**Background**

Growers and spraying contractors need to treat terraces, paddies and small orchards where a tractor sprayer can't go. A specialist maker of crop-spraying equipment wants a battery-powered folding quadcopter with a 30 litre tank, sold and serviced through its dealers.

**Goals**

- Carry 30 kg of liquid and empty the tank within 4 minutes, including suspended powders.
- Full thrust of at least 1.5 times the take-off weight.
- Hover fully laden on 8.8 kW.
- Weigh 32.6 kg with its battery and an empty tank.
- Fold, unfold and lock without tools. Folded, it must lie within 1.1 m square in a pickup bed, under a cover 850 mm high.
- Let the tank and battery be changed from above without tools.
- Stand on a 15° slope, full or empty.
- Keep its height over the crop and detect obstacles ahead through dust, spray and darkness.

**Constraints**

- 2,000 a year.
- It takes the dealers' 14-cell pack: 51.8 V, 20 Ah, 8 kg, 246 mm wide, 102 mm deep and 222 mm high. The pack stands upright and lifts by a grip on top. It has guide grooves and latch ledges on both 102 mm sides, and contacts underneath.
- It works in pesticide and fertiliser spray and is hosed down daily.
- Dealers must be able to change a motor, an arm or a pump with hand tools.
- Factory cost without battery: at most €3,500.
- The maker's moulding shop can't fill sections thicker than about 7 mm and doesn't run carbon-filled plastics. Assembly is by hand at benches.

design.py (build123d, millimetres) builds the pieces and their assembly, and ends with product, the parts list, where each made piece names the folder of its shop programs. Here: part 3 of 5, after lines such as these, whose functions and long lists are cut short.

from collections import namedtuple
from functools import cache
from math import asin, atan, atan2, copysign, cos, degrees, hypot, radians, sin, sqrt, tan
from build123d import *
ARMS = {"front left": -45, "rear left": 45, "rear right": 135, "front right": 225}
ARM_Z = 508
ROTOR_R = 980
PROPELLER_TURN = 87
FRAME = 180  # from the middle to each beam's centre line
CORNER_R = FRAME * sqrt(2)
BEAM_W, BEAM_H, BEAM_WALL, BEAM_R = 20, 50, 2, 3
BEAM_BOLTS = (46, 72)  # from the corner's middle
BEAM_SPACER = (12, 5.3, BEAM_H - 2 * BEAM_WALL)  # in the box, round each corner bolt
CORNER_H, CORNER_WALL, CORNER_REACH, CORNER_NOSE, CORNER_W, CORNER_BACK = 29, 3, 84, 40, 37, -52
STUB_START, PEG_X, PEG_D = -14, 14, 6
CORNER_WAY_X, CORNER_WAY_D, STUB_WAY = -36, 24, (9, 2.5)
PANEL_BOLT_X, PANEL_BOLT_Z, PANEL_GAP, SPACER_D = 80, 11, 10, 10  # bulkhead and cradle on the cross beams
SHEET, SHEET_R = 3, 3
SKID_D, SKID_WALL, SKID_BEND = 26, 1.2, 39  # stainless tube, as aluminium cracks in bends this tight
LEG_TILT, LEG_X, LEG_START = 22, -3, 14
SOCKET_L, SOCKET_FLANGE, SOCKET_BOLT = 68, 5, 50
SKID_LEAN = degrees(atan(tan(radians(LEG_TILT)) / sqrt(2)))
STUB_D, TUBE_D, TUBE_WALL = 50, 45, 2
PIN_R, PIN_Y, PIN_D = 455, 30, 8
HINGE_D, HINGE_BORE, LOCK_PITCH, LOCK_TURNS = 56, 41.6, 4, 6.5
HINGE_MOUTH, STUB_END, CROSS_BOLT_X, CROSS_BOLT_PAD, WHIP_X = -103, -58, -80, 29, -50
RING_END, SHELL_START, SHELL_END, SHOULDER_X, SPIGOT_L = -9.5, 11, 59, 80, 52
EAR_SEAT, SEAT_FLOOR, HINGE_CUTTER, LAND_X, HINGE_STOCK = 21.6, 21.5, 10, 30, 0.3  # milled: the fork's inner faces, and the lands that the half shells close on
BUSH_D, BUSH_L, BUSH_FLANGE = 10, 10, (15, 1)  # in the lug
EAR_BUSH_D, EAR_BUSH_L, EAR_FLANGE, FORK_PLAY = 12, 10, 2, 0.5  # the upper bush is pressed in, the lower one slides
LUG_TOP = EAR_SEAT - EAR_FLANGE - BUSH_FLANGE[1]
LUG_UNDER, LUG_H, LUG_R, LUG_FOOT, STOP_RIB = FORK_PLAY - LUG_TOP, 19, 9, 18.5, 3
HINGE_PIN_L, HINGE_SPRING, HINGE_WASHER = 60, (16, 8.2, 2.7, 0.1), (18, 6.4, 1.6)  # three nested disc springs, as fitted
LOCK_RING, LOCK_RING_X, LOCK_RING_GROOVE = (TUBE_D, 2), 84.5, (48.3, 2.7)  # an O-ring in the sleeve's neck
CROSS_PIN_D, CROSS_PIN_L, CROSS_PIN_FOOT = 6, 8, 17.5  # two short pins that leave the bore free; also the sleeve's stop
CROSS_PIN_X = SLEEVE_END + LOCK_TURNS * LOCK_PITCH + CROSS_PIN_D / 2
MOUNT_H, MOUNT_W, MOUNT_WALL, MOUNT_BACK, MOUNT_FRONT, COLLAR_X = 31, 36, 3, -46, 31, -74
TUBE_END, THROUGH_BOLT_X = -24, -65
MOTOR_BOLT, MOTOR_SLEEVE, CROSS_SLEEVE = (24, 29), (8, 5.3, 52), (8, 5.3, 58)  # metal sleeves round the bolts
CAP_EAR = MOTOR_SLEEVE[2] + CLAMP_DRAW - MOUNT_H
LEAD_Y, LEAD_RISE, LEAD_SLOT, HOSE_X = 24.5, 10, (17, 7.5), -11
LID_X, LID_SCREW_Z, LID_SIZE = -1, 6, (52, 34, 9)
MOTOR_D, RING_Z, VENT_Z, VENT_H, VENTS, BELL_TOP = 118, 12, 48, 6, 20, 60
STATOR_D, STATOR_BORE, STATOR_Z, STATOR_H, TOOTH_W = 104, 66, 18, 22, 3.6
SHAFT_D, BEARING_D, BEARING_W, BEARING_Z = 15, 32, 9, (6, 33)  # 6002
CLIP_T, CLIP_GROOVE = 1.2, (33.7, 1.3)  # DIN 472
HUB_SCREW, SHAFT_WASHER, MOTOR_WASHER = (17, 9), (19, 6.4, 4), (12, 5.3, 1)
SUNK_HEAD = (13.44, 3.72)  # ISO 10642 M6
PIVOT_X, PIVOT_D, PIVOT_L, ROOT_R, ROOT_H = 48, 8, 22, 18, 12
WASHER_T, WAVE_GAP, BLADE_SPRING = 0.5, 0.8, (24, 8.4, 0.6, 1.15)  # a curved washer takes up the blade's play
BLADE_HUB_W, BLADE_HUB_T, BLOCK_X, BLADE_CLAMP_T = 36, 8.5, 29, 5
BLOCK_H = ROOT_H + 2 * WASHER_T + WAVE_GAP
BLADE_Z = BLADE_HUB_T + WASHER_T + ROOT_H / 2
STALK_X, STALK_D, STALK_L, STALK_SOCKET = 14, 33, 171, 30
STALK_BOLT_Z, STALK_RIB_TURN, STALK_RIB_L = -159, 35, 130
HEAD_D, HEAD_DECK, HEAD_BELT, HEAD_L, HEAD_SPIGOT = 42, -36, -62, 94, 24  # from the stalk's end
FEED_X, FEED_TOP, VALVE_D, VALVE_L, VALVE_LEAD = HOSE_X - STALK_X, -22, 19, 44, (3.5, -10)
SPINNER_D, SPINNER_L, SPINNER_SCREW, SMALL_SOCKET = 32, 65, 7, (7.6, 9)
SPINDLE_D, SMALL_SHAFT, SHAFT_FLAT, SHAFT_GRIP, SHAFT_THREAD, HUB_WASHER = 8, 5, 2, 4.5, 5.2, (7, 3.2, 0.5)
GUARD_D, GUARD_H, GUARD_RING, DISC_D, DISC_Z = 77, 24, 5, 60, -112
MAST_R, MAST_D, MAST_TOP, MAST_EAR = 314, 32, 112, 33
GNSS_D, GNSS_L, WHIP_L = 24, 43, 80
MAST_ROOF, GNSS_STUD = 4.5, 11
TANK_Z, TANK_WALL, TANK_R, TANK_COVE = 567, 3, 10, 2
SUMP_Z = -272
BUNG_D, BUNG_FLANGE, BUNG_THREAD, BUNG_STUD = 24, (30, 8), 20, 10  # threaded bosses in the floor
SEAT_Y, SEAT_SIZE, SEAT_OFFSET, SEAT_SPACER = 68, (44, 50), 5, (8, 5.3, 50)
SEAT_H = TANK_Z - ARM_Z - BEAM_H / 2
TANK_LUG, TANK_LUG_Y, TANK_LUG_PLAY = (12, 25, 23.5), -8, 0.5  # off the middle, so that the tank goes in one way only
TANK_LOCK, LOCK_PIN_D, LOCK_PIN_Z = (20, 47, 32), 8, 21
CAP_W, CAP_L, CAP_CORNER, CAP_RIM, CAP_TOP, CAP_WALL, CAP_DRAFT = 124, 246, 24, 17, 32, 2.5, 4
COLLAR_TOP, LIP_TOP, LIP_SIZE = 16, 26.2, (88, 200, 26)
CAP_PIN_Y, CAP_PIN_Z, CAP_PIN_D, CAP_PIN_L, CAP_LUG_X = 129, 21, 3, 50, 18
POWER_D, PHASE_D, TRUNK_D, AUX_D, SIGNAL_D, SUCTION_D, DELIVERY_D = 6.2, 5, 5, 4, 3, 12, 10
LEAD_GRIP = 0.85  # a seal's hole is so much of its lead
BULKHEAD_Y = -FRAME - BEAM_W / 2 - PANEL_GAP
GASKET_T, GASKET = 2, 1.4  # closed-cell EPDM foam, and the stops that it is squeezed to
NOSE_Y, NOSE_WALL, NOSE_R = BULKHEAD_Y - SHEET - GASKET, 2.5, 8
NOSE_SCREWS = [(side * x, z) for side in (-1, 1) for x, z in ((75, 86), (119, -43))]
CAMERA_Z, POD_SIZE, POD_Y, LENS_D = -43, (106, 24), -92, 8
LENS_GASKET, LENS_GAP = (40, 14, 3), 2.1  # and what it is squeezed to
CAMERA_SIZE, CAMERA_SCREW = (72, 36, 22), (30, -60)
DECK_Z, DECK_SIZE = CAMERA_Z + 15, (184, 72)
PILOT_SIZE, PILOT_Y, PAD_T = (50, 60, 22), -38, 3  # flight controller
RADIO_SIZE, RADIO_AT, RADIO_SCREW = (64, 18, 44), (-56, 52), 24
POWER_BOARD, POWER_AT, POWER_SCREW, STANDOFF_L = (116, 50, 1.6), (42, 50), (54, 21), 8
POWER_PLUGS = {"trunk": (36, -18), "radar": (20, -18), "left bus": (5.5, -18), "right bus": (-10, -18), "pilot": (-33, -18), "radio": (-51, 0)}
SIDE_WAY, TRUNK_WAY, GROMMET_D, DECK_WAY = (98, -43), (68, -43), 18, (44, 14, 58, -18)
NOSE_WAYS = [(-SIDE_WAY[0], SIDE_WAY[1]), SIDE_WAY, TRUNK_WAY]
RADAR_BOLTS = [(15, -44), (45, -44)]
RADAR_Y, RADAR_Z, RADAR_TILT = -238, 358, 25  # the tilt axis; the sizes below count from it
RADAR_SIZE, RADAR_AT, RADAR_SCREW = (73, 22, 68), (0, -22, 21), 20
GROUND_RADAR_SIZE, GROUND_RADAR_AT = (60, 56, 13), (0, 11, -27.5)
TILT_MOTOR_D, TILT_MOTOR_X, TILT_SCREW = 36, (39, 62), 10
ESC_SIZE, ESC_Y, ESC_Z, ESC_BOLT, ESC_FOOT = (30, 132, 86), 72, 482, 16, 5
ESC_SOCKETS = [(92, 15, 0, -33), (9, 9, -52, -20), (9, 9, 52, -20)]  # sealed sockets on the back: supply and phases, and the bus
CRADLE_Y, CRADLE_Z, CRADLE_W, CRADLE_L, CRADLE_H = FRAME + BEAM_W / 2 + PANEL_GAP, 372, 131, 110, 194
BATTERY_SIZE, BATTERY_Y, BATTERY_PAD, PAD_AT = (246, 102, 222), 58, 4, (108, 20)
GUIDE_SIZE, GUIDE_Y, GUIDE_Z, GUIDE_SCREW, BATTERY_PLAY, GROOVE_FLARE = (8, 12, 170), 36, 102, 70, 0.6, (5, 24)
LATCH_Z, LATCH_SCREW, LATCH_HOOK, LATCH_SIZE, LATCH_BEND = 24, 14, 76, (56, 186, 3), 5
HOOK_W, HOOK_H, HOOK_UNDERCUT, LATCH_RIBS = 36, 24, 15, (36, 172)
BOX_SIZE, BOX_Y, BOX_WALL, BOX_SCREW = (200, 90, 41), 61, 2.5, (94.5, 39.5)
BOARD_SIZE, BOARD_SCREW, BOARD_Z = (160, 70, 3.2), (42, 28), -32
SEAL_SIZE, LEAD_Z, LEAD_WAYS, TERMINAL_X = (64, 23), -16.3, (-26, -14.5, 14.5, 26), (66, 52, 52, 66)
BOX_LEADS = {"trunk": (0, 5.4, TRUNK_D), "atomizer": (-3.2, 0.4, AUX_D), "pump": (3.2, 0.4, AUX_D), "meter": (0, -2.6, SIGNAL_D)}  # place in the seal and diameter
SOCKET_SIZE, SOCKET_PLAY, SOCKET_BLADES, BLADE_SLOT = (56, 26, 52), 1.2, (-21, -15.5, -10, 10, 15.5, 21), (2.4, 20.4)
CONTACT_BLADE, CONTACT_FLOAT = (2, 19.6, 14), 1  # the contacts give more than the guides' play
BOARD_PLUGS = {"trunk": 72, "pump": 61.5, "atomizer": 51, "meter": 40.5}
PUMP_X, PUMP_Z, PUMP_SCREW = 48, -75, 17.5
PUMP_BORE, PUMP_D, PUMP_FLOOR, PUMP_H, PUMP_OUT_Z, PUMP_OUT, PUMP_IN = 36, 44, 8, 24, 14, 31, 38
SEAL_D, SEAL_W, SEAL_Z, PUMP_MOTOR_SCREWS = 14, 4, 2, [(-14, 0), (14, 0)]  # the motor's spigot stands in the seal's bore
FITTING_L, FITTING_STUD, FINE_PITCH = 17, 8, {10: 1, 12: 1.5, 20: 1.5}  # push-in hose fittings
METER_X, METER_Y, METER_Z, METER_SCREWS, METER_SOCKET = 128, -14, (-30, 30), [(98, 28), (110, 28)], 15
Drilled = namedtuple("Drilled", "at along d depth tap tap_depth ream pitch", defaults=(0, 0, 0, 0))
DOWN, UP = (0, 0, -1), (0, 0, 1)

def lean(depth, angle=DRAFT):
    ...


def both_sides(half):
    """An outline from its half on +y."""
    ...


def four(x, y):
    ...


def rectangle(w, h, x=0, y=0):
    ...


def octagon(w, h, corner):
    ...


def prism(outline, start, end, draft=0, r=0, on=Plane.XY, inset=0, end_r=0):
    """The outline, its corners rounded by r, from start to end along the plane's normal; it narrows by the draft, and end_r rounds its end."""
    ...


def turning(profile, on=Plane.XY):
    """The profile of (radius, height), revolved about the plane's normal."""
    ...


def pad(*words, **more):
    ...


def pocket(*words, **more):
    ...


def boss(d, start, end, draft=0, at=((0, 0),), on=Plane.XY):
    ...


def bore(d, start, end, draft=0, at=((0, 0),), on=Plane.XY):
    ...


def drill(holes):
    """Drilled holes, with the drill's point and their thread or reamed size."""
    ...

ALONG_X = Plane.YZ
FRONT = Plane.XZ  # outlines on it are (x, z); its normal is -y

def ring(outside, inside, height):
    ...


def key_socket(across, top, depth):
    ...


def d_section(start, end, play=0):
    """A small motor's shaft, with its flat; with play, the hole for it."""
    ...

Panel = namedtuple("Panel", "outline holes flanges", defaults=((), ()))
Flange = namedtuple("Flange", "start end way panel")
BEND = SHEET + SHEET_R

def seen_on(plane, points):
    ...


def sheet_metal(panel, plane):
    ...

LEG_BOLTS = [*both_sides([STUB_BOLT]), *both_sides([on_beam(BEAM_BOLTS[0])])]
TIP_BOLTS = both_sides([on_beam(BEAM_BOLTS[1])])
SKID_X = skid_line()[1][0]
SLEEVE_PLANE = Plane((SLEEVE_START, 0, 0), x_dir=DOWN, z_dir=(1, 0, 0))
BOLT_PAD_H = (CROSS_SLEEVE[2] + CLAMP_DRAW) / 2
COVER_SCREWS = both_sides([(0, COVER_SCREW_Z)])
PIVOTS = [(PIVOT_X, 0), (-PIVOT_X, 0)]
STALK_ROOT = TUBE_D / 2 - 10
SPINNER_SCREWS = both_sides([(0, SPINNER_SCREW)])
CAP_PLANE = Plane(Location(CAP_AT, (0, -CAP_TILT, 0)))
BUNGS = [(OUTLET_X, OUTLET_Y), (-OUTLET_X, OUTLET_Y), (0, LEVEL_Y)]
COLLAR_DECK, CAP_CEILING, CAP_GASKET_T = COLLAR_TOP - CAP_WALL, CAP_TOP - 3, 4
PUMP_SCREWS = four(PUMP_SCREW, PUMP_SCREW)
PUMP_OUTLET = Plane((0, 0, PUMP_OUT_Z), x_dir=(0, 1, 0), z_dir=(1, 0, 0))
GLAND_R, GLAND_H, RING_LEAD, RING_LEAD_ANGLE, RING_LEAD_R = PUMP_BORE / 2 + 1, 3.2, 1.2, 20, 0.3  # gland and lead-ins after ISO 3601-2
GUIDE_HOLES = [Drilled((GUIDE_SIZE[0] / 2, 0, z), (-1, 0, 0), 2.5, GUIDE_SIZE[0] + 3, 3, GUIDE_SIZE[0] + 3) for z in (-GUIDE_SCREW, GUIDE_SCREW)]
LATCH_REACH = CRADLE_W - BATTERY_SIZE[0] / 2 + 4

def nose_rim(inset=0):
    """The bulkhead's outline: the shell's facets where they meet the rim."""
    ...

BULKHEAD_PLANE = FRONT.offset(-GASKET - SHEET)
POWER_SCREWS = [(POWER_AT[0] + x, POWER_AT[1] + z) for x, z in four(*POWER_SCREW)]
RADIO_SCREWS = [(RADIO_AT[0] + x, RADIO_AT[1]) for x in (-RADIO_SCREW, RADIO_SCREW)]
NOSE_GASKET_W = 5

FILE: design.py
def make_nose_gasket():
    with BuildPart() as part:
        pad(seen_on(FRONT, nose_rim(0.5)), 0, GASKET_T)
        pocket(seen_on(FRONT, nose_rim(0.5 + NOSE_GASKET_W)), 0, GASKET_T)
    return part.part


def make_lens_gasket():
    with BuildPart() as part:
        pad(rectangle(*LENS_GASKET[:2]), 0, LENS_GASKET[2], r=3)
        bore(LENS_D, 0, LENS_GASKET[2])
    return part.part


DECK_PLANE, DECK_BACK = Plane.XY.offset(DECK_Z), GASKET - BEND
CAMERA_SCREWS = [(side * CAMERA_SCREW[0], CAMERA_SCREW[1]) for side in (-1, 1)]
DECK = Panel([(x, y, 0) for x, y in ((DECK_SIZE[0] / 2, DECK_BACK), (-DECK_SIZE[0] / 2, DECK_BACK), (-DECK_SIZE[0] / 2, -25), (-45, -DECK_SIZE[1]), (45, -DECK_SIZE[1]), (DECK_SIZE[0] / 2, -25))],
             [*(((x, y, 0), 3.4) for x, y in CAMERA_SCREWS), *([(side * x, y, 0) for x, y in rectangle(*DECK_WAY)] for side in (-1, 1))],
             [Flange((-DECK_SIZE[0] / 2, DECK_BACK, 0), (DECK_SIZE[0] / 2, DECK_BACK, 0), UP,
                     Panel([(x, 0, z) for x, z in rectangle(DECK_SIZE[0], 20, 0, DECK_Z + BEND + 10)], [((side * PANEL_BOLT_X, 0, -PANEL_BOLT_Z), 5.5) for side in (-1, 1)]))])


def make_nose_deck():
    with BuildPart() as part:
        add(sheet_metal(DECK, DECK_PLANE))
    return part.part


TILT_SCREWS = [(0, TILT_SCREW), (0, -TILT_SCREW)]
RADAR_ARM_PLANE, RADAR_ARM_BACK, RADAR_ARM_TOP = ALONG_X.offset(TILT_MOTOR_X[1]), BULKHEAD_Y - RADAR_Y - SHEET_R, ARM_Z - RADAR_Z - 64
RADAR_BOLT_Z = ARM_Z - RADAR_Z + RADAR_BOLTS[0][1]
RADAR_ARM = Panel([(0, y, z) for y, z in ((-18, -8), (-8, -18), (8, -18), (18, -8), (RADAR_ARM_BACK, 40), (RADAR_ARM_BACK, RADAR_ARM_TOP), (-18, RADAR_ARM_TOP))],
                  [((0, y, z), 3.4) for y, z in TILT_SCREWS],
                  [Flange((0, RADAR_ARM_BACK, 40), (0, RADAR_ARM_BACK, RADAR_ARM_TOP), (-1, 0, 0),
                          Panel([(x, 0, z) for x, z in ((TILT_MOTOR_X[1] - SHEET_R, 40), (TILT_MOTOR_X[1] - SHEET_R, RADAR_ARM_TOP), (54, RADAR_ARM_TOP + 3), (54, RADAR_BOLT_Z + 9),
                                                        (6, RADAR_BOLT_Z + 9), (6, RADAR_ARM_TOP), (40, 40))], [((x, 0, RADAR_BOLT_Z), 4.5) for x, _ in RADAR_BOLTS]))])


def make_radar_arm():
    """Hangs from the bulkhead and carries the tilt motor; its origin is on the tilt axis."""
    with BuildPart() as part:
        add(sheet_metal(RADAR_ARM, RADAR_ARM_PLANE))
    return part.part


RADAR_BACK, GROUND_RADAR_TOP = RADAR_AT[1] + RADAR_SIZE[1] / 2, GROUND_RADAR_AT[2] + GROUND_RADAR_SIZE[2] / 2
YOKE_PLANE, YOKE_Y, YOKE_Z, YOKE_X = ALONG_X.offset(TILT_MOTOR_X[0] - SHEET), RADAR_BACK + BEND, GROUND_RADAR_TOP + BEND, TILT_MOTOR_X[0] - BEND
RADAR_SCREWS, GROUND_RADAR_SCREWS = [(x, RADAR_AT[2]) for x in (-RADAR_SCREW, RADAR_SCREW)], [(x, GROUND_RADAR_AT[1]) for x in (-RADAR_SCREW, RADAR_SCREW)]
YOKE = Panel([(0, y, z) for y, z in ((YOKE_Y, YOKE_Z), (24, YOKE_Z), (24, 6), (6, 32), (YOKE_Y, 32))], [((0, y, z), 3.4) for y, z in ((4, TILT_SCREW), (4, -TILT_SCREW + 2))],
             [Flange((0, YOKE_Y, -10), (0, YOKE_Y, 32), (-1, 0, 0), Panel([(x, 0, z) for x, z in ((YOKE_X, -10), (YOKE_X, 32), (-28, 32), (-28, 6))], [((x, 0, z), 3.4) for x, z in RADAR_SCREWS])),
              Flange((0, 0, YOKE_Z), (0, 24, YOKE_Z), (-1, 0, 0), Panel([(x, y, 0) for x, y in ((YOKE_X, 0), (YOKE_X, 24), (-28, 24), (-28, 0))], [((x, y, 0), 3.4) for x, y in GROUND_RADAR_SCREWS]))])


def make_radar_yoke():
    """Carries both radars on the tilt motor's rotor."""
    with BuildPart() as part:
        add(sheet_metal(YOKE, YOKE_PLANE))
    return part.part


# ---------------------------------------------------------------- Bought units

def tapped(d, at, along, depth):
    return Drilled(tuple(at), along, d, depth, d, depth)


def case(size, at, r):
    """A module's case, with rounded edges."""
    with BuildPart() as part:
        with Locations(at):
            Box(*size)
        fillet(part.edges(), r)
    return part.part


ESC_THREADS = [tapped(4, (-ESC_FOOT, y, ARM_Z - PANEL_BOLT_Z - ESC_Z), (1, 0, 0), 13) for y in (-ESC_BOLT, ESC_BOLT)]

def make_motor_controller():
    """Potted in a finned case; x runs outward from its back."""
    depth, length, height = ESC_SIZE
    with BuildPart() as part:
        add(case(ESC_SIZE, (depth / 2, 0, 0), 2))
        add([prism(rectangle(14, 4, depth - 5, side * (27 + 7.5 * k)), -height, height) for side in (-1, 1) for k in range(5)], mode=Mode.SUBTRACT)
        boss(10, -ESC_FOOT, 0, at=[hole.at[1:] for hole in ESC_THREADS], on=ALONG_X)
        for socket in ESC_SOCKETS:
            pad(rectangle(*socket), -ESC_FOOT, 0, r=2, on=ALONG_X)
        drill(ESC_THREADS)
    return part.part


GUIDE_X = CRADLE_W - SHEET - GUIDE_SIZE[0] / 2
BATTERY_LEDGE = LATCH_Z + LATCH_HOOK - SHEET - BATTERY_PAD - BATTERY_PLAY
SOCKET_Z = BOARD_Z + BOARD_SIZE[2] - GASKET
SOCKET_ROOF = SOCKET_Z + SOCKET_SIZE[2] - SHEET - BATTERY_PAD + 1


def make_battery():
    """z = 0 is its underside; flared grooves for the guides, undercut ledges for the latch, a grip, and contact blades in a well."""
    width, depth, height = BATTERY_SIZE
    with BuildPart() as part:
        add(case(BATTERY_SIZE, (0, 0, height / 2), 7))
        for side in (-1, 1):
            half, (flare, rise), top = GUIDE_SIZE[1] / 2 + BATTERY_PLAY, GROOVE_FLARE, CRADLE_H - 4
            for y in (-GUIDE_Y, GUIDE_Y):
                groove = [(y + u, z) for z, u in both_sides([(0, half + flare), (rise, half), (top, half)])]
                pocket(groove, side * (GUIDE_X - GUIDE_SIZE[0] / 2 - BATTERY_PLAY), side * CRADLE_W, on=ALONG_X)
            back, roof = CRADLE_W - LATCH_REACH - 2, BATTERY_LEDGE + HOOK_H + 4
            recess = [(CRADLE_W, BATTERY_LEDGE + lean(LATCH_REACH, HOOK_UNDERCUT)), (back, BATTERY_LEDGE - lean(2, HOOK_UNDERCUT)), (back, roof), (CRADLE_W, roof)]
            pocket([(side * x, z) for x, z in recess], -HOOK_W / 2 - 3, HOOK_W / 2 + 3, on=FRONT)
            pocket(rectangle(110, 24, 0, side * 24), height, height - 26, 5, 6)
            pocket(rectangle(width - 50, 4, 0, side * depth / 2), 20, height - 50)
        pocket(rectangle(100, 40), height - 14, height - 26)
        pocket(rectangle(*SOCKET_SIZE[:2], 0, BOX_Y - BATTERY_Y), 0, SOCKET_ROOF, r=3, inset=-SOCKET_PLAY)
        for x in SOCKET_BLADES:  # three blades a pole
            pad(rectangle(*CONTACT_BLADE[:2], x, BOX_Y - BATTERY_Y), SOCKET_ROOF - CONTACT_BLADE[2], SOCKET_ROOF)
    return part.part


def make_battery_socket():
    thick, wide, deep = CONTACT_BLADE
    with BuildPart() as part:
        pad(rectangle(*SOCKET_SIZE[:2]), 0, SOCKET_SIZE[2], r=3)
        chamfer(part.faces().sort_by(Axis.Z)[-1].edges(), 1.5)
        for x in SOCKET_BLADES:
            pocket(rectangle(thick, wide, x), SOCKET_SIZE[2], SOCKET_SIZE[2] - deep, inset=-CONTACT_FLOAT)
            for side in (-1, 1):
                pad(rectangle(CONTACT_FLOAT, wide - 4, x + side * (thick + CONTACT_FLOAT) / 2), SOCKET_SIZE[2] - 4, SOCKET_SIZE[2] - 9)
        rim = -BOARD_Z - BOARD_SIZE[2]
        pad(rectangle(*SOCKET_SIZE[:2]), rim - 2, rim, r=4, inset=-6)
    return part.part


PUMP_MOTOR_L = 56
PUMP_MOTOR_THREADS = [tapped(3, (x, y, 0), DOWN, 8) for x, y in PUMP_SCREWS + PUMP_MOTOR_SCREWS]


def make_pump_motor():
    with BuildPart() as part:
        pad(octagon(43, 43, 3), 0, -7)
        add(turning([(0, -7), (19.5, -7), (19.5, 2 - PUMP_MOTOR_L), (17.5, -PUMP_MOTOR_L), (0, -PUMP_MOTOR_L)]))
        boss(SEAL_D - 0.2, 0, SHEET + SEAL_Z - 0.3)
        boss(SMALL_SOCKET[0], -PUMP_MOTOR_L, -PUMP_MOTOR_L - SMALL_SOCKET[1])
        bore(SPINDLE_D + 0.06, SHEET + SEAL_Z, -30)
        drill(PUMP_MOTOR_THREADS)
    return part.part


def motor_spindle(end):
    """The hub that ends there stands on a full shoulder, and a flat drives it; the nut's washer nips it by 0.1 and then meets the steel."""
    r, shoulder = SPINDLE_D / 2, end - SHAFT_GRIP
    with BuildPart() as part:
        add(turning([(0, -30), (r, -30), (r, shoulder - 0.6), (r - 0.3, shoulder), (0, shoulder)]))
        add(d_section(shoulder, end - 0.1))
        boss(3, end - 0.1, end + SHAFT_THREAD)
    return part.part


def spindle_thread(end):
    return [thread(True, 3, (0, 0, end), (0, 0, end + SHAFT_THREAD))]


IMPELLER_Z = PUMP_FLOOR + 0.8
IMPELLER_END = SHEET + IMPELLER_Z + SHAFT_GRIP


def make_pump_spindle():
    return motor_spindle(IMPELLER_END)


SPINNER_THREADS = [tapped(3, (x, y, -SPINNER_L), UP, 7) for x, y in SPINNER_SCREWS]
SPINNER_Z = HEAD_DECK - SPINNER_L


def make_atomizer_motor():
    """z = 0 is the face that the shaft leaves; its socket stands through the head's deck."""
    with BuildPart() as part:
        add(turning([(0, 0), (SPINNER_D / 2 - 2, 0), (SPINNER_D / 2, -2), (SPINNER_D / 2, -SPINNER_L), (0, -SPINNER_L)]))
        boss(SMALL_SOCKET[0], -SPINNER_L, -SPINNER_L - SMALL_SOCKET[1])
        bore(SPINDLE_D + 0.06, 0, -30)
        drill(SPINNER_THREADS)
    return part.part


def make_atomizer_spindle():
    return motor_spindle(SPINNER_Z - DISC_Z)


def meter_threads(side):
    return [tapped(3, (side * (x - METER_X), -METER_Y, z), (0, -1, 0), 7) for x, z in METER_SCREWS]


def make_flow_meter():
    """In-line turbine meter with push-in ports, and a socket and threaded inserts on both sides."""
    with BuildPart() as part:
        add(turning([(3.5, METER_Z[0]), (7.5, METER_Z[0]), (7.5, -11), (11, -10), (11, 10), (7.5, 11), (7.5, METER_Z[1]), (3.5, METER_Z[1])]))
        pad([(-8, -8), (8, -8), (36, 22), (36, 34), (-36, 34), (-36, 22)], METER_Y, METER_Y + 6, on=FRONT)
        for side in (-1, 1):
            boss(SMALL_SOCKET[0], side * 9, side * METER_SOCKET, on=ALONG_X)
        drill(meter_threads(1) + meter_threads(-1))
    return part.part


def make_hose_fitting(d, length):
    """Screws into a port, on its own O-ring, and grips a hose of that diameter."""
    r = d / 2
    with BuildPart() as part:
        add(turning([(r - 2, -FITTING_STUD), (r, -FITTING_STUD), (r, 0), (r + 2, 0), (r + 2, length - 3), (r + 1, length - 3), (r + 1, length - 1.5), (r + 2, length - 1.5),
                     (r + 2, length), (r - 2, length)]))
        with BuildSketch():
            RegularPolygon(r + 2.5, 6, major_radius=False)
            Circle(r, mode=Mode.SUBTRACT)
        extrude(amount=5)
    return part.part


def make_spray_valve():
    """In-line solenoid valve, drawn open. It opens before the pump starts, so that the tank's head drives the air out and floods the pump."""
    with BuildPart() as part:
        add(make_hose_fitting(DELIVERY_D, VALVE_L))
        add(turning([(6, 6), (VALVE_D / 2, 6), (VALVE_D / 2, VALVE_L - 13), (VALVE_D / 2 - 1.5, VALVE_L - 11), (6, VALVE_L - 11)]))
    return part.part


def make_lock_pin():
    """Ball-lock pin; z = 0 is the underside of its knob, and its two balls stand behind the far wall."""
    r, grip = LOCK_PIN_D / 2 - 0.02, TANK_LOCK[0]
    with BuildPart() as part:
        add(turning([(0, 24), (3, 24), (3, 20), (9, 20), (9, 17), (5, 13), (5, 3), (7, 2), (7, 0), (r, 0), (r, -grip - 5), (r - 1, -grip - 7), (0, -grip - 7)]))
        with Locations(*((side * (r - 0.9), 0, -grip - 0.8) for side in (-1, 1))):
            Sphere(1.5)
    return part.part


def stud_thread(d, length):
    return [thread(True, d, (0, 0, 0), (0, 0, -length), FINE_PITCH[d])]


def make_satellite_antenna():
    with BuildPart() as part:
        add(turning([(0, GNSS_L), (GNSS_D / 2 - 2, GNSS_L), (GNSS_D / 2, GNSS_L - 2), (GNSS_D / 2, 0), (5, 0), (5, -GNSS_STUD), (0, -GNSS_STUD)]))
    return part.part


def make_radio_whip():
    with BuildPart() as part:
        add(turning([(0, 7), (3, 7), (3, 0), (5, 0), (5, -10), (3.4, -14), (2.8, 2 - WHIP_L), (1.5, -WHIP_L), (0, -WHIP_L)]))
    return part.part


CAMERA_Y = POD_Y + NOSE_WALL + LENS_GAP
CAMERA_THREADS = [tapped(3, (x, y, DECK_Z), DOWN, 7) for x, y in CAMERA_SCREWS]


def make_camera():
    """Pilot's camera, under the deck; its lens looks out through the nose's pod."""
    with BuildPart() as part:
        add(case(CAMERA_SIZE, (0, CAMERA_Y + CAMERA_SIZE[1] / 2, DECK_Z - CAMERA_SIZE[2] / 2), 0.8))
        boss(LENS_D, -CAMERA_Y, -POD_Y, at=[(0, CAMERA_Z)], on=FRONT)
        drill(CAMERA_THREADS)
    return part.part


def make_flight_controller():
    with BuildPart() as part:
        add(case(PILOT_SIZE, (0, 0, PILOT_SIZE[2] / 2), 3))
        for side in (-1, 1):
            pad(rectangle(6, 44, side * PILOT_SIZE[0] / 2), 9, 17)
    return part.part


def make_damping_pad():
    with BuildPart() as part:
        pad(rectangle(PILOT_SIZE[0] - 8, PILOT_SIZE[1] - 8), 0, PAD_T, r=3)
    return part.part


RADIO_THREADS = [tapped(3, (x, 0, 0), (0, -1, 0), 7) for x in (-RADIO_SCREW, RADIO_SCREW)]


def make_radio():
    with BuildPart() as part:
        add(case(RADIO_SIZE, (0, -RADIO_SIZE[1] / 2, 0), 2))
        add([prism(rectangle(3, 8, 7 * k, -RADIO_SIZE[1]), -30, 30) for k in range(-3, 4)], mode=Mode.SUBTRACT)
        drill(RADIO_THREADS)
    return part.part


RADAR_THREADS = [tapped(3, (x, RADAR_BACK, z), (0, -1, 0), 7) for x, z in RADAR_SCREWS]
GROUND_RADAR_THREADS = [tapped(3, (x, y, GROUND_RADAR_TOP), DOWN, 7) for x, y in GROUND_RADAR_SCREWS]
TILT_CASE_THREADS = [tapped(3, (TILT_MOTOR_X[1], y, z), (-1, 0, 0), 7) for y, z in TILT_SCREWS]
TILT_ROTOR_THREADS = [tapped(3, (TILT_MOTOR_X[0], *spot[1:]), (1, 0, 0), 4.5) for spot, _ in YOKE.holes]


def make_front_radar():
    with BuildPart() as part:
        add(case(RADAR_SIZE, RADAR_AT, 3))
        drill(RADAR_THREADS)
    return part.part


def make_ground_radar():
    with BuildPart() as part:
        add(case(GROUND_RADAR_SIZE, GROUND_RADAR_AT, 2.5))
        drill(GROUND_RADAR_THREADS)
    return part.part


def make_tilt_motor():
    with BuildPart() as part:
        boss(TILT_MOTOR_D, TILT_MOTOR_X[0] + 6.5, TILT_MOTOR_X[1], on=ALONG_X)
        bore(8.06, TILT_MOTOR_X[0], TILT_MOTOR_X[1] - 3, on=ALONG_X)
        drill(TILT_CASE_THREADS)
    return part.part


def make_tilt_rotor():
    with BuildPart() as part:
        boss(TILT_MOTOR_D, TILT_MOTOR_X[0], TILT_MOTOR_X[0] + 6, on=ALONG_X)
        boss(8, TILT_MOTOR_X[0], TILT_MOTOR_X[1] - 3, on=ALONG_X)
        drill(TILT_ROTOR_THREADS)
    return part.part


# ---------------------------------------------------------------- Standard parts

def shank(d, length):
    return [(d / 2, 0), (d / 2, 0.12 * d - length), (0.38 * d, -length), (0, -length)]


def make_cap_screw(d, length):
    """ISO 4762"""
    head = {3: 5.5, 4: 7, 5: 8.5}[d] / 2
    with BuildPart() as part:
        add(turning([(0, d), (head - 0.1 * d, d), (head, 0.9 * d), (head, 0), *shank(d, length)]))
        key_socket({3: 2.5, 4: 3, 5: 4}[d], d, 0.55 * d)
    return part.part


def make_button_screw(d, length):
    """ISO 7380"""
    head, height = 0.95 * d if d < 6 else 5.25, 0.55 * d
    with BuildPart() as part:
        add(turning([(0, height), (0.4 * head, height), (0.9 * head, 0.4 * height), (head, 0.15 * height), (head, 0), *shank(d, length)]))
        key_socket(0.6 * d, height, 0.3 * d)
    return part.part


def make_sunk_screw(length):
    """ISO 10642 M6; z = 0 is the top of the head."""
    head, height = SUNK_HEAD
    with BuildPart() as part:
        add(turning([(0, 0), (head / 2, 0), (3, -height), *shank(6, length)[1:]]))
        key_socket(4, 0, 2.5)
    return part.part


def make_blade_spring():
    """Drawn at its free height; fitted, it presses with 65 N."""
    outside, inside, thick, free = BLADE_SPRING
    r = outside / 2 + 0.1
    with BuildPart() as part:
        with BuildSketch(Plane.XZ):
            with BuildLine():
                for z in (0, thick):
                    ThreePointArc((-r, z), (0, z + free - thick), (r, z))
                for x in (-r, r):
                    Line((x, 0), (x, thick))
            make_face()
        extrude(amount=r, both=True)
        add(ring(outside, inside, free), mode=Mode.INTERSECT)
    return part.part


def make_end_washer():
    (outside, inside, thick), head = SHAFT_WASHER, SUNK_HEAD[0]
    with BuildPart() as part:
        add(turning([(inside / 2, 0), (outside / 2, 0), (outside / 2, thick), (head / 2, thick), (inside / 2, thick - (head - inside) / 2)]))
    return part.part


def make_tapping_screw(d, length):
    with BuildPart() as part:
        add(turning([(0, 0.83 * d), (0.62 * d, 0.83 * d), (0.95 * d, 0.48 * d), (0.95 * d, 0), (d / 2, 0), (d / 2, 0.8 * d - length), (0.3, -length), (0, -length)]))
        key_socket(0.7 * d, 0.83 * d, 0.45 * d)
    return part.part


def make_shoulder_screw(length, thread, head_d, head_h):
    """Shoulder 8 f9, thread M6, after ISO 7379."""
    with BuildPart() as part:
        add(turning([(0, head_h), (head_d / 2 - 0.5, head_h), (head_d / 2, head_h - 0.5), (head_d / 2, 0), (PIN_D / 2 - 0.02, 0), (PIN_D / 2 - 0.02, -length),
                     (3, -length), (3, 0.6 - length - thread), (2.4, -length - thread), (0, -length - thread)]))
        key_socket(4, head_h, 2.8)
    return part.part


def make_nut(d):
    """ISO 10511 lock nut; M10 is a thin nut, ISO 4035."""
    across, hexagon, height = {3: (5.5, 2.4, 4), 4: (7, 3.2, 5), 5: (8, 4.7, 6.2), 6: (10, 5.2, 7), 10: (16, 4, 5)}[d]
    with BuildPart() as part:
        with BuildSketch():
            RegularPolygon(across / 2, 6, major_radius=False)
        extrude(amount=hexagon)
        boss(0.94 * across, hexagon, height, 18)
        bore(d, 0, height)
    return part.part


def make_flanged_bush(d, length, flange):
    """z = 0 is the flange's seat."""
    with BuildPart() as part:
        add(turning([(PIN_D / 2 + 0.02, flange), (BUSH_FLANGE[0] / 2, flange), (BUSH_FLANGE[0] / 2, 0), (d / 2, 0), (d / 2, flange - length), (PIN_D / 2 + 0.02, flange - length)]))
    return part.part


def make_hinge_spring():
    """Three nested disc springs, DIN 2093 A 16, pressed from 3.05 to 2.8 high: 3 kN."""
    outside, inside, thick, rise = HINGE_SPRING
    with BuildPart() as part:
        add(turning([(inside / 2, 0), (outside / 2, rise), (outside / 2, thick + rise), (inside / 2, thick)]))
    return part.part


def make_outer_ring():
    """Ball bearing 6002, with its seals."""
    with BuildPart() as part:
        add(turning([(10.25, 0.3), (13.6, 0.3), (13.6, 0), (BEARING_D / 2, 0), (BEARING_D / 2, BEARING_W), (13.6, BEARING_W), (13.6, BEARING_W - 0.3), (10.25, BEARING_W - 0.3)]))
    return part.part


def make_pin(d, length):
    """A dowel, or a grooved pin to ISO 8740, whose three raised ridges are left undrawn"""
    with BuildPart() as part:
        add(turning([(0, 0), (0.4 * d, 0), (d / 2, 0.1 * d), (d / 2, length - 0.1 * d), (0.4 * d, length), (0, length)]))
    return part.part


def make_o_ring(inside, cord):
    with BuildPart() as part:
        Torus((inside + cord) / 2, cord / 2)
    return part.part


def make_circlip():
    """DIN 472, 32 x 1.2, as it lies in its groove."""
    with BuildPart() as part:
        with BuildSketch():
            Circle(CLIP_GROOVE[0] / 2)
            with Locations((0.6, 0)):
                Circle(CLIP_GROOVE[0] / 2 - 2.6, mode=Mode.SUBTRACT)
            with Locations((13.4, 4), (13.4, -4)):
                Circle(2.6)
                Circle(1.25, mode=Mode.SUBTRACT)
            with Locations((15, 0)):
                Rectangle(10, 4, mode=Mode.SUBTRACT)
        extrude(amount=CLIP_T)
    return part.part


def make_grommet(d, wall, leads):
    """Push-in grommet with a tight hole for each lead; it is slit, and goes on after the plugs have passed the wall."""
    r = d / 2
    with BuildPart() as part:
        add(turning([(0, -1.5), (r - 0.5, -1.5), (r + 0.6, 0), (r, 0), (r, wall), (r + 1.5, wall), (r + 1.5, wall + 1.5), (0, wall + 1.5)]))
        for x, y, lead in leads:
            bore(LEAD_GRIP * lead, -1.5, wall + 1.5, at=[(x, y)])
            add(Pos(x, y) * Rot(0, 0, degrees(atan2(y, x))) * prism(rectangle(d, 0.1, d / 2), -1.5, wall + 1.5), mode=Mode.SUBTRACT)
    return part.part


def make_snap_bush(shut=False):
    """Its slit skirt has a barb behind the wall; shut, it is a blanking plug."""
    r, wall = CORNER_WAY_D / 2, CORNER_WALL
    with BuildPart() as part:
        add(turning([(r - 0.8, 1.2), (r + 0.5, 1.2), (r + 1.2, 0), (r, 0), (r, -wall), (r + 0.45, -wall), (r - 0.2, -wall - 2.5), (r - 0.8, -wall - 2.5)]))
        with PolarLocations(0, 3):
            add(prism(rectangle(2 * r + 2, 1.5), -0.5, -wall - 3), mode=Mode.SUBTRACT)
        if shut:
            boss(2 * r, 0, 1.2)
    return part.part


def make_rubber_foot():
    with BuildPart() as part:
        boss(20, 0, -BATTERY_PAD, 22)
    return part.part


# ---------------------------------------------------------------- Places

HERE, FLIP, SIDES = Location(), Rot(180, 0, 0), (1, -1)
FORE, AFT, LEFT, RIGHT = (0, -1, 0), (0, 1, 0), (1, 0, 0), (-1, 0, 0)
OUTWARD, INWARD = LEFT, RIGHT  # in an arm's frame
SEATING = 0.07  # a head on a drafted face stands on its high side


def on(frames, places):
    return [frame * place for frame in frames for place in places]


def facing(way, spots):
    return [Plane(spot, z_dir=way).location for spot in spots]


def heads(spots, z):
    return [Pos(x, y, z) for x, y in spots]


def under(spots, z):
    return [Pos(x, y, z) * FLIP for x, y in spots]


ARM = [Rot(0, 0, angle) * Pos(0, 0, ARM_Z) for angle in ARMS.values()]
CORNER, HINGE, MOUNT = (on(ARM, [Pos(r, 0, 0)]) for r in (CORNER_R, PIN_R, ROTOR_R))
FRONT_ARMS, REAR_ARMS = (0, 3), (1, 2)  # left, right
SENSE = (1, -1, 1, -1)  # anticlockwise from above is 1
LEG = on(CORNER, [Pos(LEG_X, 0, -CORNER_H) * Rot(0, -LEG_TILT, 0) * FLIP])
LEG_PAD = (SKID_D + 9) / 2 - lean(SOCKET_BOLT + 10, 0.8) + SEATING
SIDE_BEAM, CROSS_BEAM = ([Rot(0, 0, turn) * Pos(0, FRAME, ARM_Z) for turn in turns] for turns in ((270, 90), (180, 0)))
SEAT = on([*on(SIDE_BEAM, [Pos(-SEAT_Y, 0, 0), Pos(SEAT_Y, 0, 0)]), *CROSS_BEAM], [Pos(0, 0, BEAM_H / 2) * Rot(0, 0, 90)])
LOCK = [Pos(side * FRAME, 0, ARM_Z + BEAM_H / 2) for side in SIDES]
EAR_BUSH_Z = (EAR_SEAT, FORK_PLAY - EAR_SEAT)
PIN_TOP, SPRING_TOP = EAR_BUSH_Z[0] + EAR_BUSH_L - EAR_FLANGE, EAR_BUSH_Z[1] - EAR_BUSH_L + EAR_FLANGE
SPRING_FOOT = SPRING_TOP - sum(HINGE_SPRING[2:])
MAST = [ARM[k] * Pos(MAST_R, 0, 0) for k in FRONT_ARMS]
END_COVER = on(MOUNT, [Pos(MOUNT_FRONT, 0, 0) * ALONG_X.location])
SIDE_LID = on(MOUNT, [Pos(LID_X, -MOUNT_W, 0) * FRONT.location])
MOTOR = on(MOUNT, [Pos(0, 0, MOUNT_H)])
ROTOR = [motor * Rot(0, 0, sense * PROPELLER_TURN) for motor, sense in zip(MOTOR, SENSE)]
PROPELLER = on(ROTOR, [Pos(0, 0, BELL_TOP)])
CLAMP_TOP = BLADE_HUB_T + BLOCK_H + BLADE_CLAMP_T
BLADE_AT = on(PROPELLER, [Rot(0, 0, turn) * Pos(PIVOT_X, 0, BLADE_Z) for turn in (0, 180)])
STALK = [MOUNT[k] * FLIP for k in REAR_ARMS]
STALK_R = STALK_D / 2 - lean(STALK_BOLT_Z + STALK_ROOT, 0.6) + SEATING / 2
HEAD = [MOUNT[k] * Pos(STALK_X, 0, -STALK_L) for k in REAR_ARMS]
SPINNER = on(HEAD, [Pos(0, 0, SPINNER_Z) * FLIP])
ESC_SOCKET_X = FRAME + BEAM_W / 2
CONTROLLER_X = ESC_SOCKET_X + ESC_FOOT
CONTROLLER = [Rot(0, 0, turn) * Pos(CONTROLLER_X, y, ESC_Z) for turn in (0, 180) for y in (-ESC_Y, ESC_Y)]
TANK_AT = Pos(0, 0, TANK_Z)
BUNG = on([TANK_AT], heads(BUNGS, SUMP_Z - BUNG_FLANGE[1]))
FILLER = TANK_AT * CAP_PLANE.location
CRADLE_AT = Pos(0, CRADLE_Y, CRADLE_Z)
BOX_AT = CRADLE_AT * Pos(0, BOX_Y, -GASKET)
LATCH = CRADLE_AT * Plane((CRADLE_W, BATTERY_Y, LATCH_Z), FORE, RIGHT).location
GUIDE = [CRADLE_AT * Pos(side * GUIDE_X, BATTERY_Y + y, GUIDE_Z) * Rot(0, 0, 90 - side * 90) for side in SIDES for y in (-GUIDE_Y, GUIDE_Y)]
PUMP = [CRADLE_AT * Plane((side * PUMP_X, 0, PUMP_Z), (side, 0, 0), FORE).location for side in SIDES]
METER = [CRADLE_AT * Pos(side * METER_X, METER_Y, 0) for side in SIDES]
NOSE_AT, RADAR_AXIS = Pos(0, NOSE_Y, ARM_Z), Pos(0, RADAR_Y, RADAR_Z)
PLATE = NOSE_AT * BULKHEAD_PLANE.location  # z runs forward from the bulkhead's back
PANEL_BOLTS, PANEL_FACE = four(PANEL_BOLT_X, PANEL_BOLT_Z), BEAM_W / 2 + PANEL_GAP + SHEET
DECK_TOP = DECK_Z + SHEET

PLACES = {
    "Side beam": SIDE_BEAM,
    "Cross beam": CROSS_BEAM,
    "Beam spacer": on(SIDE_BEAM + CROSS_BEAM, [Rot(0, 0, turn) * Pos(FRAME - along, 0, -BEAM_SPACER[2] / 2) for along in BEAM_BOLTS[::-1] for turn in (0, 180)]),
    "Corner shell": on(CORNER, [FLIP, HERE]),
    "Corner bolt": on(CORNER, heads(LEG_BOLTS, CORNER_H)),
    "Beam bolt": on(CORNER, heads(TIP_BOLTS, CORNER_H)),
    "Corner nut": on(CORNER, under(LEG_BOLTS, -CORNER_H - SOCKET_FLANGE) + under(TIP_BOLTS, -CORNER_H)),
    "Blanking plug": on(CORNER, [Pos(CORNER_WAY_X, 0, CORNER_H)]),
    "Cable bush": on(CORNER, [Pos(CORNER_WAY_X, 0, -CORNER_H) * FLIP]),
    "Leg socket": LEG,
    "Skid": [Rot(0, 0, turn) * Pos(0, -SKID_X, SKID_D / 2) * Rot(90 - SKID_LEAN, 0, 0) for turn in (90, 270)],
    "Leg bolt": on(LEG, facing(AFT, [(0, LEG_PAD, SOCKET_BOLT)])),
    "Leg nut": on(LEG, facing(FORE, [(0, -LEG_PAD, SOCKET_BOLT)])),
    "Tank seat": SEAT,
    "Tank lock": LOCK,
    "Seat bolt": on(SEAT + LOCK, [Pos(0, 0, 4)]),
    "Seat spacer": on(SEAT + LOCK, [Pos(0, 0, -BEAM_WALL) * FLIP]),
    "Seat nut": on(SEAT + LOCK, [Pos(0, 0, -BEAM_WALL - SEAT_SPACER[2]) * FLIP]),
    "Front stub": [CORNER[k] * Pos(STUB_START, 0, 0) for k in FRONT_ARMS],
    "Rear stub": [CORNER[k] * Pos(STUB_START, 0, 0) for k in REAR_ARMS],
    "Stub grommet": on(MAST, [Pos(0, 0, STUB_D / 2 - STUB_WAY[1])]),
    "Stub hinge": HINGE,
    "Stub bolt": on(HINGE, [Pos(CROSS_BOLT_X, 0, CROSS_BOLT_PAD)]),
    "Stub nut": on(HINGE, [Pos(CROSS_BOLT_X, 0, -CROSS_BOLT_PAD) * FLIP]),
    "Radio whip": [HINGE[k] * Pos(WHIP_X, 0, -HINGE_D / 2 - 2) for k in FRONT_ARMS],
    "Blanking screw": [HINGE[k] * Pos(WHIP_X, 0, -HINGE_D / 2 - 2) * FLIP for k in REAR_ARMS],
    "Mast": MAST,
    "Mast clamp": on(MAST, [FLIP]),
    "Mast bolt": on(MAST, heads(both_sides([(0, MAST_EAR)]), 5)),
    "Mast nut": on(MAST, under(both_sides([(0, MAST_EAR)]), -5)),
    "Satellite antenna": on(MAST, [Pos(0, 0, MAST_TOP)]),
    "Antenna nut": on(MAST, [Pos(0, 0, MAST_TOP - MAST_ROOF) * FLIP]),
    "Ear bush": on(HINGE, [Pos(0, PIN_Y, EAR_BUSH_Z[0]) * FLIP, Pos(0, PIN_Y, EAR_BUSH_Z[1])]),
    "Hinge pin": on(HINGE, [Pos(0, PIN_Y, PIN_TOP)]),
    "Hinge spring": on(HINGE, [Pos(0, PIN_Y, SPRING_TOP) * FLIP]),
    "Hinge washer": on(HINGE, [Pos(0, PIN_Y, SPRING_FOOT) * FLIP]),
    "Hinge nut": on(HINGE, [Pos(0, PIN_Y, SPRING_FOOT - HINGE_WASHER[2]) * FLIP]),
    "Arm hinge": HINGE,
    "Hinge bush": on(HINGE, [Pos(0, PIN_Y, LUG_TOP), Pos(0, PIN_Y, LUG_UNDER) * FLIP]),
    "Arm tube": on(HINGE, [Pos(SHOULDER_X, 0, 0)]),
    "Tube pin": on(HINGE, [Pos(CROSS_PIN_X, 0, CROSS_PIN_FOOT), Pos(CROSS_PIN_X, 0, -CROSS_PIN_FOOT) * FLIP]),
    "Lock sleeve": on(HINGE, [SLEEVE_PLANE.location]),
    "Lock O-ring": on(HINGE, [ALONG_X.offset(LOCK_RING_X).location]),
    "Motor mount": MOUNT,
    "Mount sleeve": on(MOUNT, [Pos(THROUGH_BOLT_X, 0, -CROSS_SLEEVE[2] / 2)]),
    "Mount washer": on(MOUNT, [Pos(THROUGH_BOLT_X, 0, BOLT_PAD_H), Pos(THROUGH_BOLT_X, 0, -BOLT_PAD_H) * FLIP]),
    "Mount bolt": on(MOUNT, [Pos(THROUGH_BOLT_X, 0, BOLT_PAD_H + MOTOR_WASHER[2])]),
    "Mount nut": on(MOUNT, [Pos(THROUGH_BOLT_X, 0, -BOLT_PAD_H - MOTOR_WASHER[2]) * FLIP]),
    "Mount cap": [MOUNT[k] * FLIP for k in FRONT_ARMS],
    "Motor sleeve": on(MOUNT, under(four(*MOTOR_BOLT), MOUNT_H)),
    "Motor washer": on(MOUNT, under(four(*MOTOR_BOLT), -CAP_EAR)),
    "Motor bolt": on(MOUNT, under(four(*MOTOR_BOLT), -CAP_EAR - MOTOR_WASHER[2])),
    "Front end cover": [END_COVER[k] for k in FRONT_ARMS],
    "Rear end cover": [END_COVER[k] for k in REAR_ARMS],
    "Cover screw": on(END_COVER, heads(COVER_SCREWS, 2.5)),
    "Side lid": SIDE_LID,
    "Lid screw": on(SIDE_LID, [Pos(0, LID_SCREW_Z, 2.5)]),
    "Motor hub": MOTOR,
    "Stator": MOTOR,
    "Bearing outer ring": on(MOTOR, [Pos(0, 0, z) for z in BEARING_Z]),
    "Bearing inner ring": on(MOTOR, [Pos(0, 0, z) for z in BEARING_Z]),
    "Outer spacer": on(MOTOR, [Pos(0, 0, BEARING_Z[0] + BEARING_W)]),
    "Inner spacer": on(MOTOR, [Pos(0, 0, BEARING_Z[0] + BEARING_W)]),
    "Circlip": on(MOTOR, [Pos(0, 0, BEARING_Z[0] - CLIP_T)]),
    "Motor bell": ROTOR,
    "Magnet ring": ROTOR,
    "Motor shaft": PROPELLER,
    "Shaft washer": on(ROTOR, [Pos(0, 0, BEARING_Z[0]) * FLIP]),
    "Shaft screw": on(ROTOR, [Pos(0, 0, BEARING_Z[0] - SHAFT_WASHER[2]) * FLIP]),
    "Blade hub": PROPELLER,
    "Blade clamp": on(PROPELLER, [Pos(0, 0, BLADE_HUB_T + BLOCK_H)]),
    "Hub screw": on(PROPELLER, heads(four(*HUB_SCREW), CLAMP_TOP)),
    "Blade pin": on(PROPELLER, heads(PIVOTS, CLAMP_TOP)),
    "Blade washer": on(BLADE_AT, [Pos(0, 0, -ROOT_H / 2 - WASHER_T), Pos(0, 0, ROOT_H / 2)]),
    "Blade spring": on(BLADE_AT, [Pos(0, 0, ROOT_H / 2 + WASHER_T)]),
    "Blade bush": BLADE_AT,

    "Left blade": [place for k, place in enumerate(BLADE_AT) if SENSE[k // 2] > 0],
    "Right blade": [place for k, place in enumerate(BLADE_AT) if SENSE[k // 2] < 0],
    "Stalk": STALK,
    "Stalk bolt": on(STALK, facing(AFT, [(STALK_X, STALK_R, -STALK_BOLT_Z)])),
    "Stalk nut": on(STALK, facing(FORE, [(STALK_X, -STALK_R, -STALK_BOLT_Z)])),
    "Atomizer head": HEAD,
    "Spray valve": on(HEAD, [Pos(FEED_X, 0, FEED_TOP) * Rot(0, 0, 30)]),
    "Atomizer motor": SPINNER,
    "Atomizer spindle": SPINNER,
    "Atomizer screw": on(HEAD, heads(SPINNER_SCREWS, HEAD_DECK + 3)),
    "Disc guard": on(HEAD, [Pos(0, 0, -HEAD_L)]),
    "Spray disc": on(HEAD, [Pos(0, 0, DISC_Z)]),
    "Disc washer": on(HEAD, [Pos(0, 0, DISC_Z) * FLIP]),
    "Disc nut": on(HEAD, [Pos(0, 0, DISC_Z - HUB_WASHER[2]) * FLIP]),
    "Motor controller": CONTROLLER,
    "Controller screw": on(CONTROLLER, facing(INWARD, [Vector(hole.at) - Vector(BEAM_WALL, 0, 0) for hole in ESC_THREADS])),
    "Tank": [TANK_AT],
    "Tank lug": on(LOCK, [Pos(0, TANK_LUG_Y, SEAT_H)]),
    "Lock pin": [lock * Plane((side * TANK_LOCK[0] / 2, TANK_LUG_Y, LOCK_PIN_Z), AFT, (side, 0, 0)).location for side, lock in zip(SIDES, LOCK)],
    "Tank bung": BUNG,
    "Tank outlet": BUNG[:2],
    "Level switch": BUNG[2:],
    "Filler collar": [FILLER],
    "Strainer": [FILLER * Pos(0, 0, COLLAR_TOP)],
    "Tank cap": [FILLER],
    "Cap gasket": [FILLER * Pos(0, 0, CAP_CEILING - CAP_GASKET_T)],
    "Vent valve": [FILLER * Pos(0, 0, CAP_TOP)],
    "Cap pin": on([FILLER], facing(LEFT, [(-CAP_PIN_L / 2, CAP_PIN_Y, CAP_PIN_Z)])),
    "Panel spacer": on(CROSS_BEAM, facing(AFT, [(x, BEAM_WALL - BEAM_W / 2, z) for x, z in PANEL_BOLTS])),
    "Bulkhead bolt": on(CROSS_BEAM[:1], facing(AFT, [(x, PANEL_FACE, z) for x, z in PANEL_BOLTS[:2]])),
    "Deck bolt": on(CROSS_BEAM[:1], facing(AFT, [(x, PANEL_FACE + SHEET, z) for x, z in PANEL_BOLTS[2:]])),
    "Cradle bolt": on(CROSS_BEAM[1:], facing(AFT, [(x, PANEL_FACE, z) for x, z in PANEL_BOLTS])),
    "Panel nut": on(CROSS_BEAM, facing(FORE, [(x, -BEAM_W / 2, z) for x, z in PANEL_BOLTS])),
    "Battery cradle": [CRADLE_AT],
    "Battery guide": GUIDE,
    "Guide screw": on(GUIDE, facing(OUTWARD, [Vector(hole.at) + Vector(SHEET, 0, 0) for hole in GUIDE_HOLES])),
    "Battery latch": [LATCH],
    "Latch screw": on([LATCH], heads([(-LATCH_SCREW, 0), (LATCH_SCREW, 0)], SHEET)),
    "Latch nut": on([LATCH], under([(-LATCH_SCREW, 0), (LATCH_SCREW, 0)], -LATCH_SIZE[2])),
    "Battery pad": on([CRADLE_AT * Pos(0, BATTERY_Y, 0)], under(four(*PAD_AT), SHEET)),
    "Battery": [CRADLE_AT * Pos(0, BATTERY_Y, SHEET + BATTERY_PAD)],
    "Power box": [BOX_AT],
    "Box gasket": [BOX_AT],
    "Box screw": on([BOX_AT], heads(four(*BOX_SCREW), GASKET + SHEET)),
    "Lead seal": [BOX_AT, BOX_AT * Rot(0, 0, 180)],
    "Distribution board": [BOX_AT * Pos(0, 0, BOARD_Z)],
    "Board screw": on([BOX_AT], heads(four(*BOARD_SCREW), BOARD_Z + BOARD_SIZE[2])),
    "Battery socket": [BOX_AT * Pos(0, 0, BOARD_Z + BOARD_SIZE[2])],
    "Pump motor": on(PUMP, [Pos(0, 0, -SHEET)]),
    "Pump spindle": on(PUMP, [Pos(0, 0, -SHEET)]),
    "Pump housing": PUMP,
    "Pump motor screw": on(PUMP, heads(PUMP_MOTOR_SCREWS, 0)),
    "Shaft seal": on(PUMP, [Pos(0, 0, SEAL_Z)]),
    "Impeller": on(PUMP, [Pos(0, 0, IMPELLER_Z)]),
    "Impeller washer": on(PUMP, [Pos(0, 0, IMPELLER_Z + SHAFT_GRIP)]),
    "Impeller nut": on(PUMP, [Pos(0, 0, IMPELLER_Z + SHAFT_GRIP + HUB_WASHER[2])]),
    "Pump O-ring": on(PUMP, [Pos(0, 0, PUMP_H - (GLAND_H + RING_LEAD) / 2)]),
    "Pump cover": on(PUMP, [Pos(0, 0, PUMP_H)]),
    "Pump screw": on(PUMP, heads(PUMP_SCREWS, PUMP_H + 3)),
    "Inlet fitting": on(PUMP, [Pos(0, 0, PUMP_IN)]),
    "Outlet fitting": on(PUMP, [PUMP_OUTLET.offset(PUMP_OUT).location]),
    "Flow meter": METER,
    "Meter screw": on([CRADLE_AT], facing(AFT, [(side * x, SHEET, z) for side in SIDES for x, z in METER_SCREWS])),
    "Bulkhead": [NOSE_AT],
    "Side grommet": on([PLATE], heads(NOSE_WAYS[:2], 0)),
    "Trunk grommet": on([PLATE], heads([TRUNK_WAY], 0)),
    "Standoff": on([PLATE], heads(POWER_SCREWS, 0)),
    "Power board": on([PLATE], heads([POWER_AT], STANDOFF_L)),
    "Power board screw": on([PLATE], heads(POWER_SCREWS, STANDOFF_L + POWER_BOARD[2])),
    "Radio": [NOSE_AT * Pos(RADIO_AT[0], GASKET, RADIO_AT[1])],
    "Radio screw": on([PLATE], under(RADIO_SCREWS, 0)),
    "Nose deck": [NOSE_AT],
    "Camera": [NOSE_AT],
    "Lens gasket": [NOSE_AT * Pos(0, CAMERA_Y, CAMERA_Z) * FRONT.location],
    "Camera screw": on([NOSE_AT], heads(CAMERA_SCREWS, DECK_TOP)),
    "Damping pad": [NOSE_AT * Pos(0, PILOT_Y, DECK_TOP)],
    "Flight controller": [NOSE_AT * Pos(0, PILOT_Y, DECK_TOP + PAD_T)],
    "Nose gasket": [NOSE_AT * Pos(0, GASKET, 0) * FRONT.location],
    "Nose shell": [NOSE_AT],
    "Nose screw": on([PLATE], under(NOSE_SCREWS, 0)),
    "Radar arm": [RADAR_AXIS],
    "Radar bolt": on([PLATE], under(RADAR_BOLTS, -SHEET)),
    "Radar nut": on([PLATE], heads(RADAR_BOLTS, SHEET)),
    "Tilt motor": [RADAR_AXIS],
    "Tilt motor screw": on([RADAR_AXIS], facing(LEFT, [(TILT_MOTOR_X[1] + SHEET, y, z) for y, z in TILT_SCREWS])),
    "Tilt rotor": [RADAR_AXIS],
    "Radar yoke": [RADAR_AXIS],
    "Yoke screw": on([RADAR_AXIS], facing(RIGHT, [Vector(hole.at) - Vector(SHEET, 0, 0) for hole in TILT_ROTOR_THREADS])),
    "Front radar": [RADAR_AXIS],
    "Ground radar": [RADAR_AXIS],
    "Radar screw": on([RADAR_AXIS], facing(AFT, [(x, RADAR_BACK + SHEET, z) for x, z in RADAR_SCREWS]) + heads(GROUND_RADAR_SCREWS, GROUND_RADAR_TOP + SHEET)),
}


def placed(name, piece):
    return [place * piece for place in PLACES[name]]


# ---------------------------------------------------------------- Cables and hoses

BLACK_LEAD, RED_LEAD, HOSE = "black rubber", "#8c1c14 plastic", "#e4e4df plastic"
TWIST, TWIST_X, TWIST_STEP = [0, 20, *range(60, 1260, 60), 1240, 1260], 80, 16
WAY_R, LANE_X, LANE_Z, ESC_IN_Z = CORNER_R + CORNER_WAY_X, 170, 390, 449
BOX_LEVEL, BOX_MIDDLE, HEADER_TOP = CRADLE_Z - GASKET + LEAD_Z, CRADLE_Y + BOX_Y, CRADLE_Z + SOCKET_Z + 7
PLUG = {name: (POWER_AT[0] + x, -12, POWER_AT[1] + z) for name, (x, z) in POWER_PLUGS.items()}
METER_AT = (METER_X, CRADLE_Y + METER_Y, CRADLE_Z)


def within(frame, *points):
    return [(frame * Pos(*point)).position for point in points]


def sided(side, *points):
    return [(side * x, y, z) for x, y, z in points]


def cable(d, finish, *runs):
    """Straight runs between corners, bent at three diameters; a run is a body and its points."""
    points = [(body, Vector(spot)) for body, spots in runs for spot in spots]
    ways = [(b - a).normalized() for (_, a), (_, b) in zip(points, points[1:])]
    through = [(*points[0], ways[0])]
    for (body, corner), before, after in zip(points[1:], ways, ways[1:]):
        reach = 3.1 * d * tan(radians(before.get_angle(after)) / 2)
        through += [(body, corner - before * reach, before), (body, corner + after * reach, after)] if reach > 0.2 else [(body, corner, after)]
    through.append((*points[-1], ways[-1]))
    through = through[:1] + [point for last, point in zip(through, through[1:]) if (point[1] - last[1]).length > 1]
    return {"d": d, "finish": finish, "through": [[body, [round(v, 2) for v in spot], [round(v, 4) for v in way]] for body, spot, way in through]}


def up_the_corner(k, hole_y, z, drop):
    """From under the corner, through its way hole, to the stub's axis."""
    return within(ARM[k], (WAY_R - z, hole_y, -drop), (WAY_R - z, hole_y, z))


def twisted(d, y, z):
    """In the tube the bundle makes three and a half open turns, which draw out as the arm folds and spring back as it opens."""
    lane, wide = hypot(y, z), TUBE_D / 2 - TUBE_WALL - 0.5 - d / 2
    for n, turn in enumerate(TWIST):
        r, angle = lane + (wide - lane) * min(max(n - 2, 0), len(TWIST) - 1 - n, 3) / 3, atan2(z, y) + radians(turn)
        yield PIN_R + TWIST_X + TWIST_STEP * n, r * cos(angle), r * sin(angle)


def along_the_arm(k, d, finish, start, y, z, end):
    """Beside the cross bolt, over the fold, and through the tube, which it leaves on the other side. The hose crosses the fold next to the pin."""
    return cable(d, finish, ("frame", [*start, *within(ARM[k], (PIN_R - 110, y, z), (PIN_R - 45, y, z))]),
                 (f"{ARM_NAMES[k]} arm", [*within(ARM[k], (PIN_R + 45, y, z), *twisted(d, y, z)), *within(MOUNT[k], *end)]))


def phase_lead(k, n):
    side, fore = (1 if k < 2 else -1), (-1 if k in FRONT_ARMS else 1)
    z, drop = 5.5 * n, ARM_Z - ESC_IN_Z
    corner = up_the_corner(k, -4.5, z, drop)
    y = fore * (ESC_Y + 34 + 6 * n)
    return along_the_arm(k, PHASE_D, BLACK_LEAD, [(side * ESC_SOCKET_X, y, ESC_IN_Z), (side * (160 + z), y, ESC_IN_Z), *corner], -7, z,
                         [(-32, 7, -z), (z, LEAD_Y, LEAD_RISE - z), (z, LEAD_Y, MOUNT_H + STATOR_Z + STATOR_H)])


def power_lead(side, n):
    y, z, entry = BOX_MIDDLE + LEAD_WAYS[n], LANE_Z + 8 * (3 - n), (-50, -40, 40, 50)[3 - n]
    return cable(POWER_D, (RED_LEAD, BLACK_LEAD)[n in (1, 2)], ("frame", sided(side, (TERMINAL_X[n], y, BOX_LEVEL), (LANE_X, y, BOX_LEVEL), (LANE_X, y - 25, z), (LANE_X, entry + 25, z),
                                                                               (LANE_X, entry, ESC_IN_Z), (ESC_SOCKET_X, entry, ESC_IN_Z))))


def from_box(side, plug, reach):
    """From its header, over the plugs farther out, and through the seal."""
    x, y, z = BOARD_PLUGS[plug], BOX_MIDDLE + BOX_LEADS[plug][0], BOX_LEVEL + BOX_LEADS[plug][1]
    over = [(x + z - HEADER_TOP, y, z)] if plug == "trunk" else [(x, y, BOX_LEVEL + 8), (78, y, BOX_LEVEL + 8), (91, y, z)]
    return sided(side, (x, y, HEADER_TOP), *over, (reach, y, z))
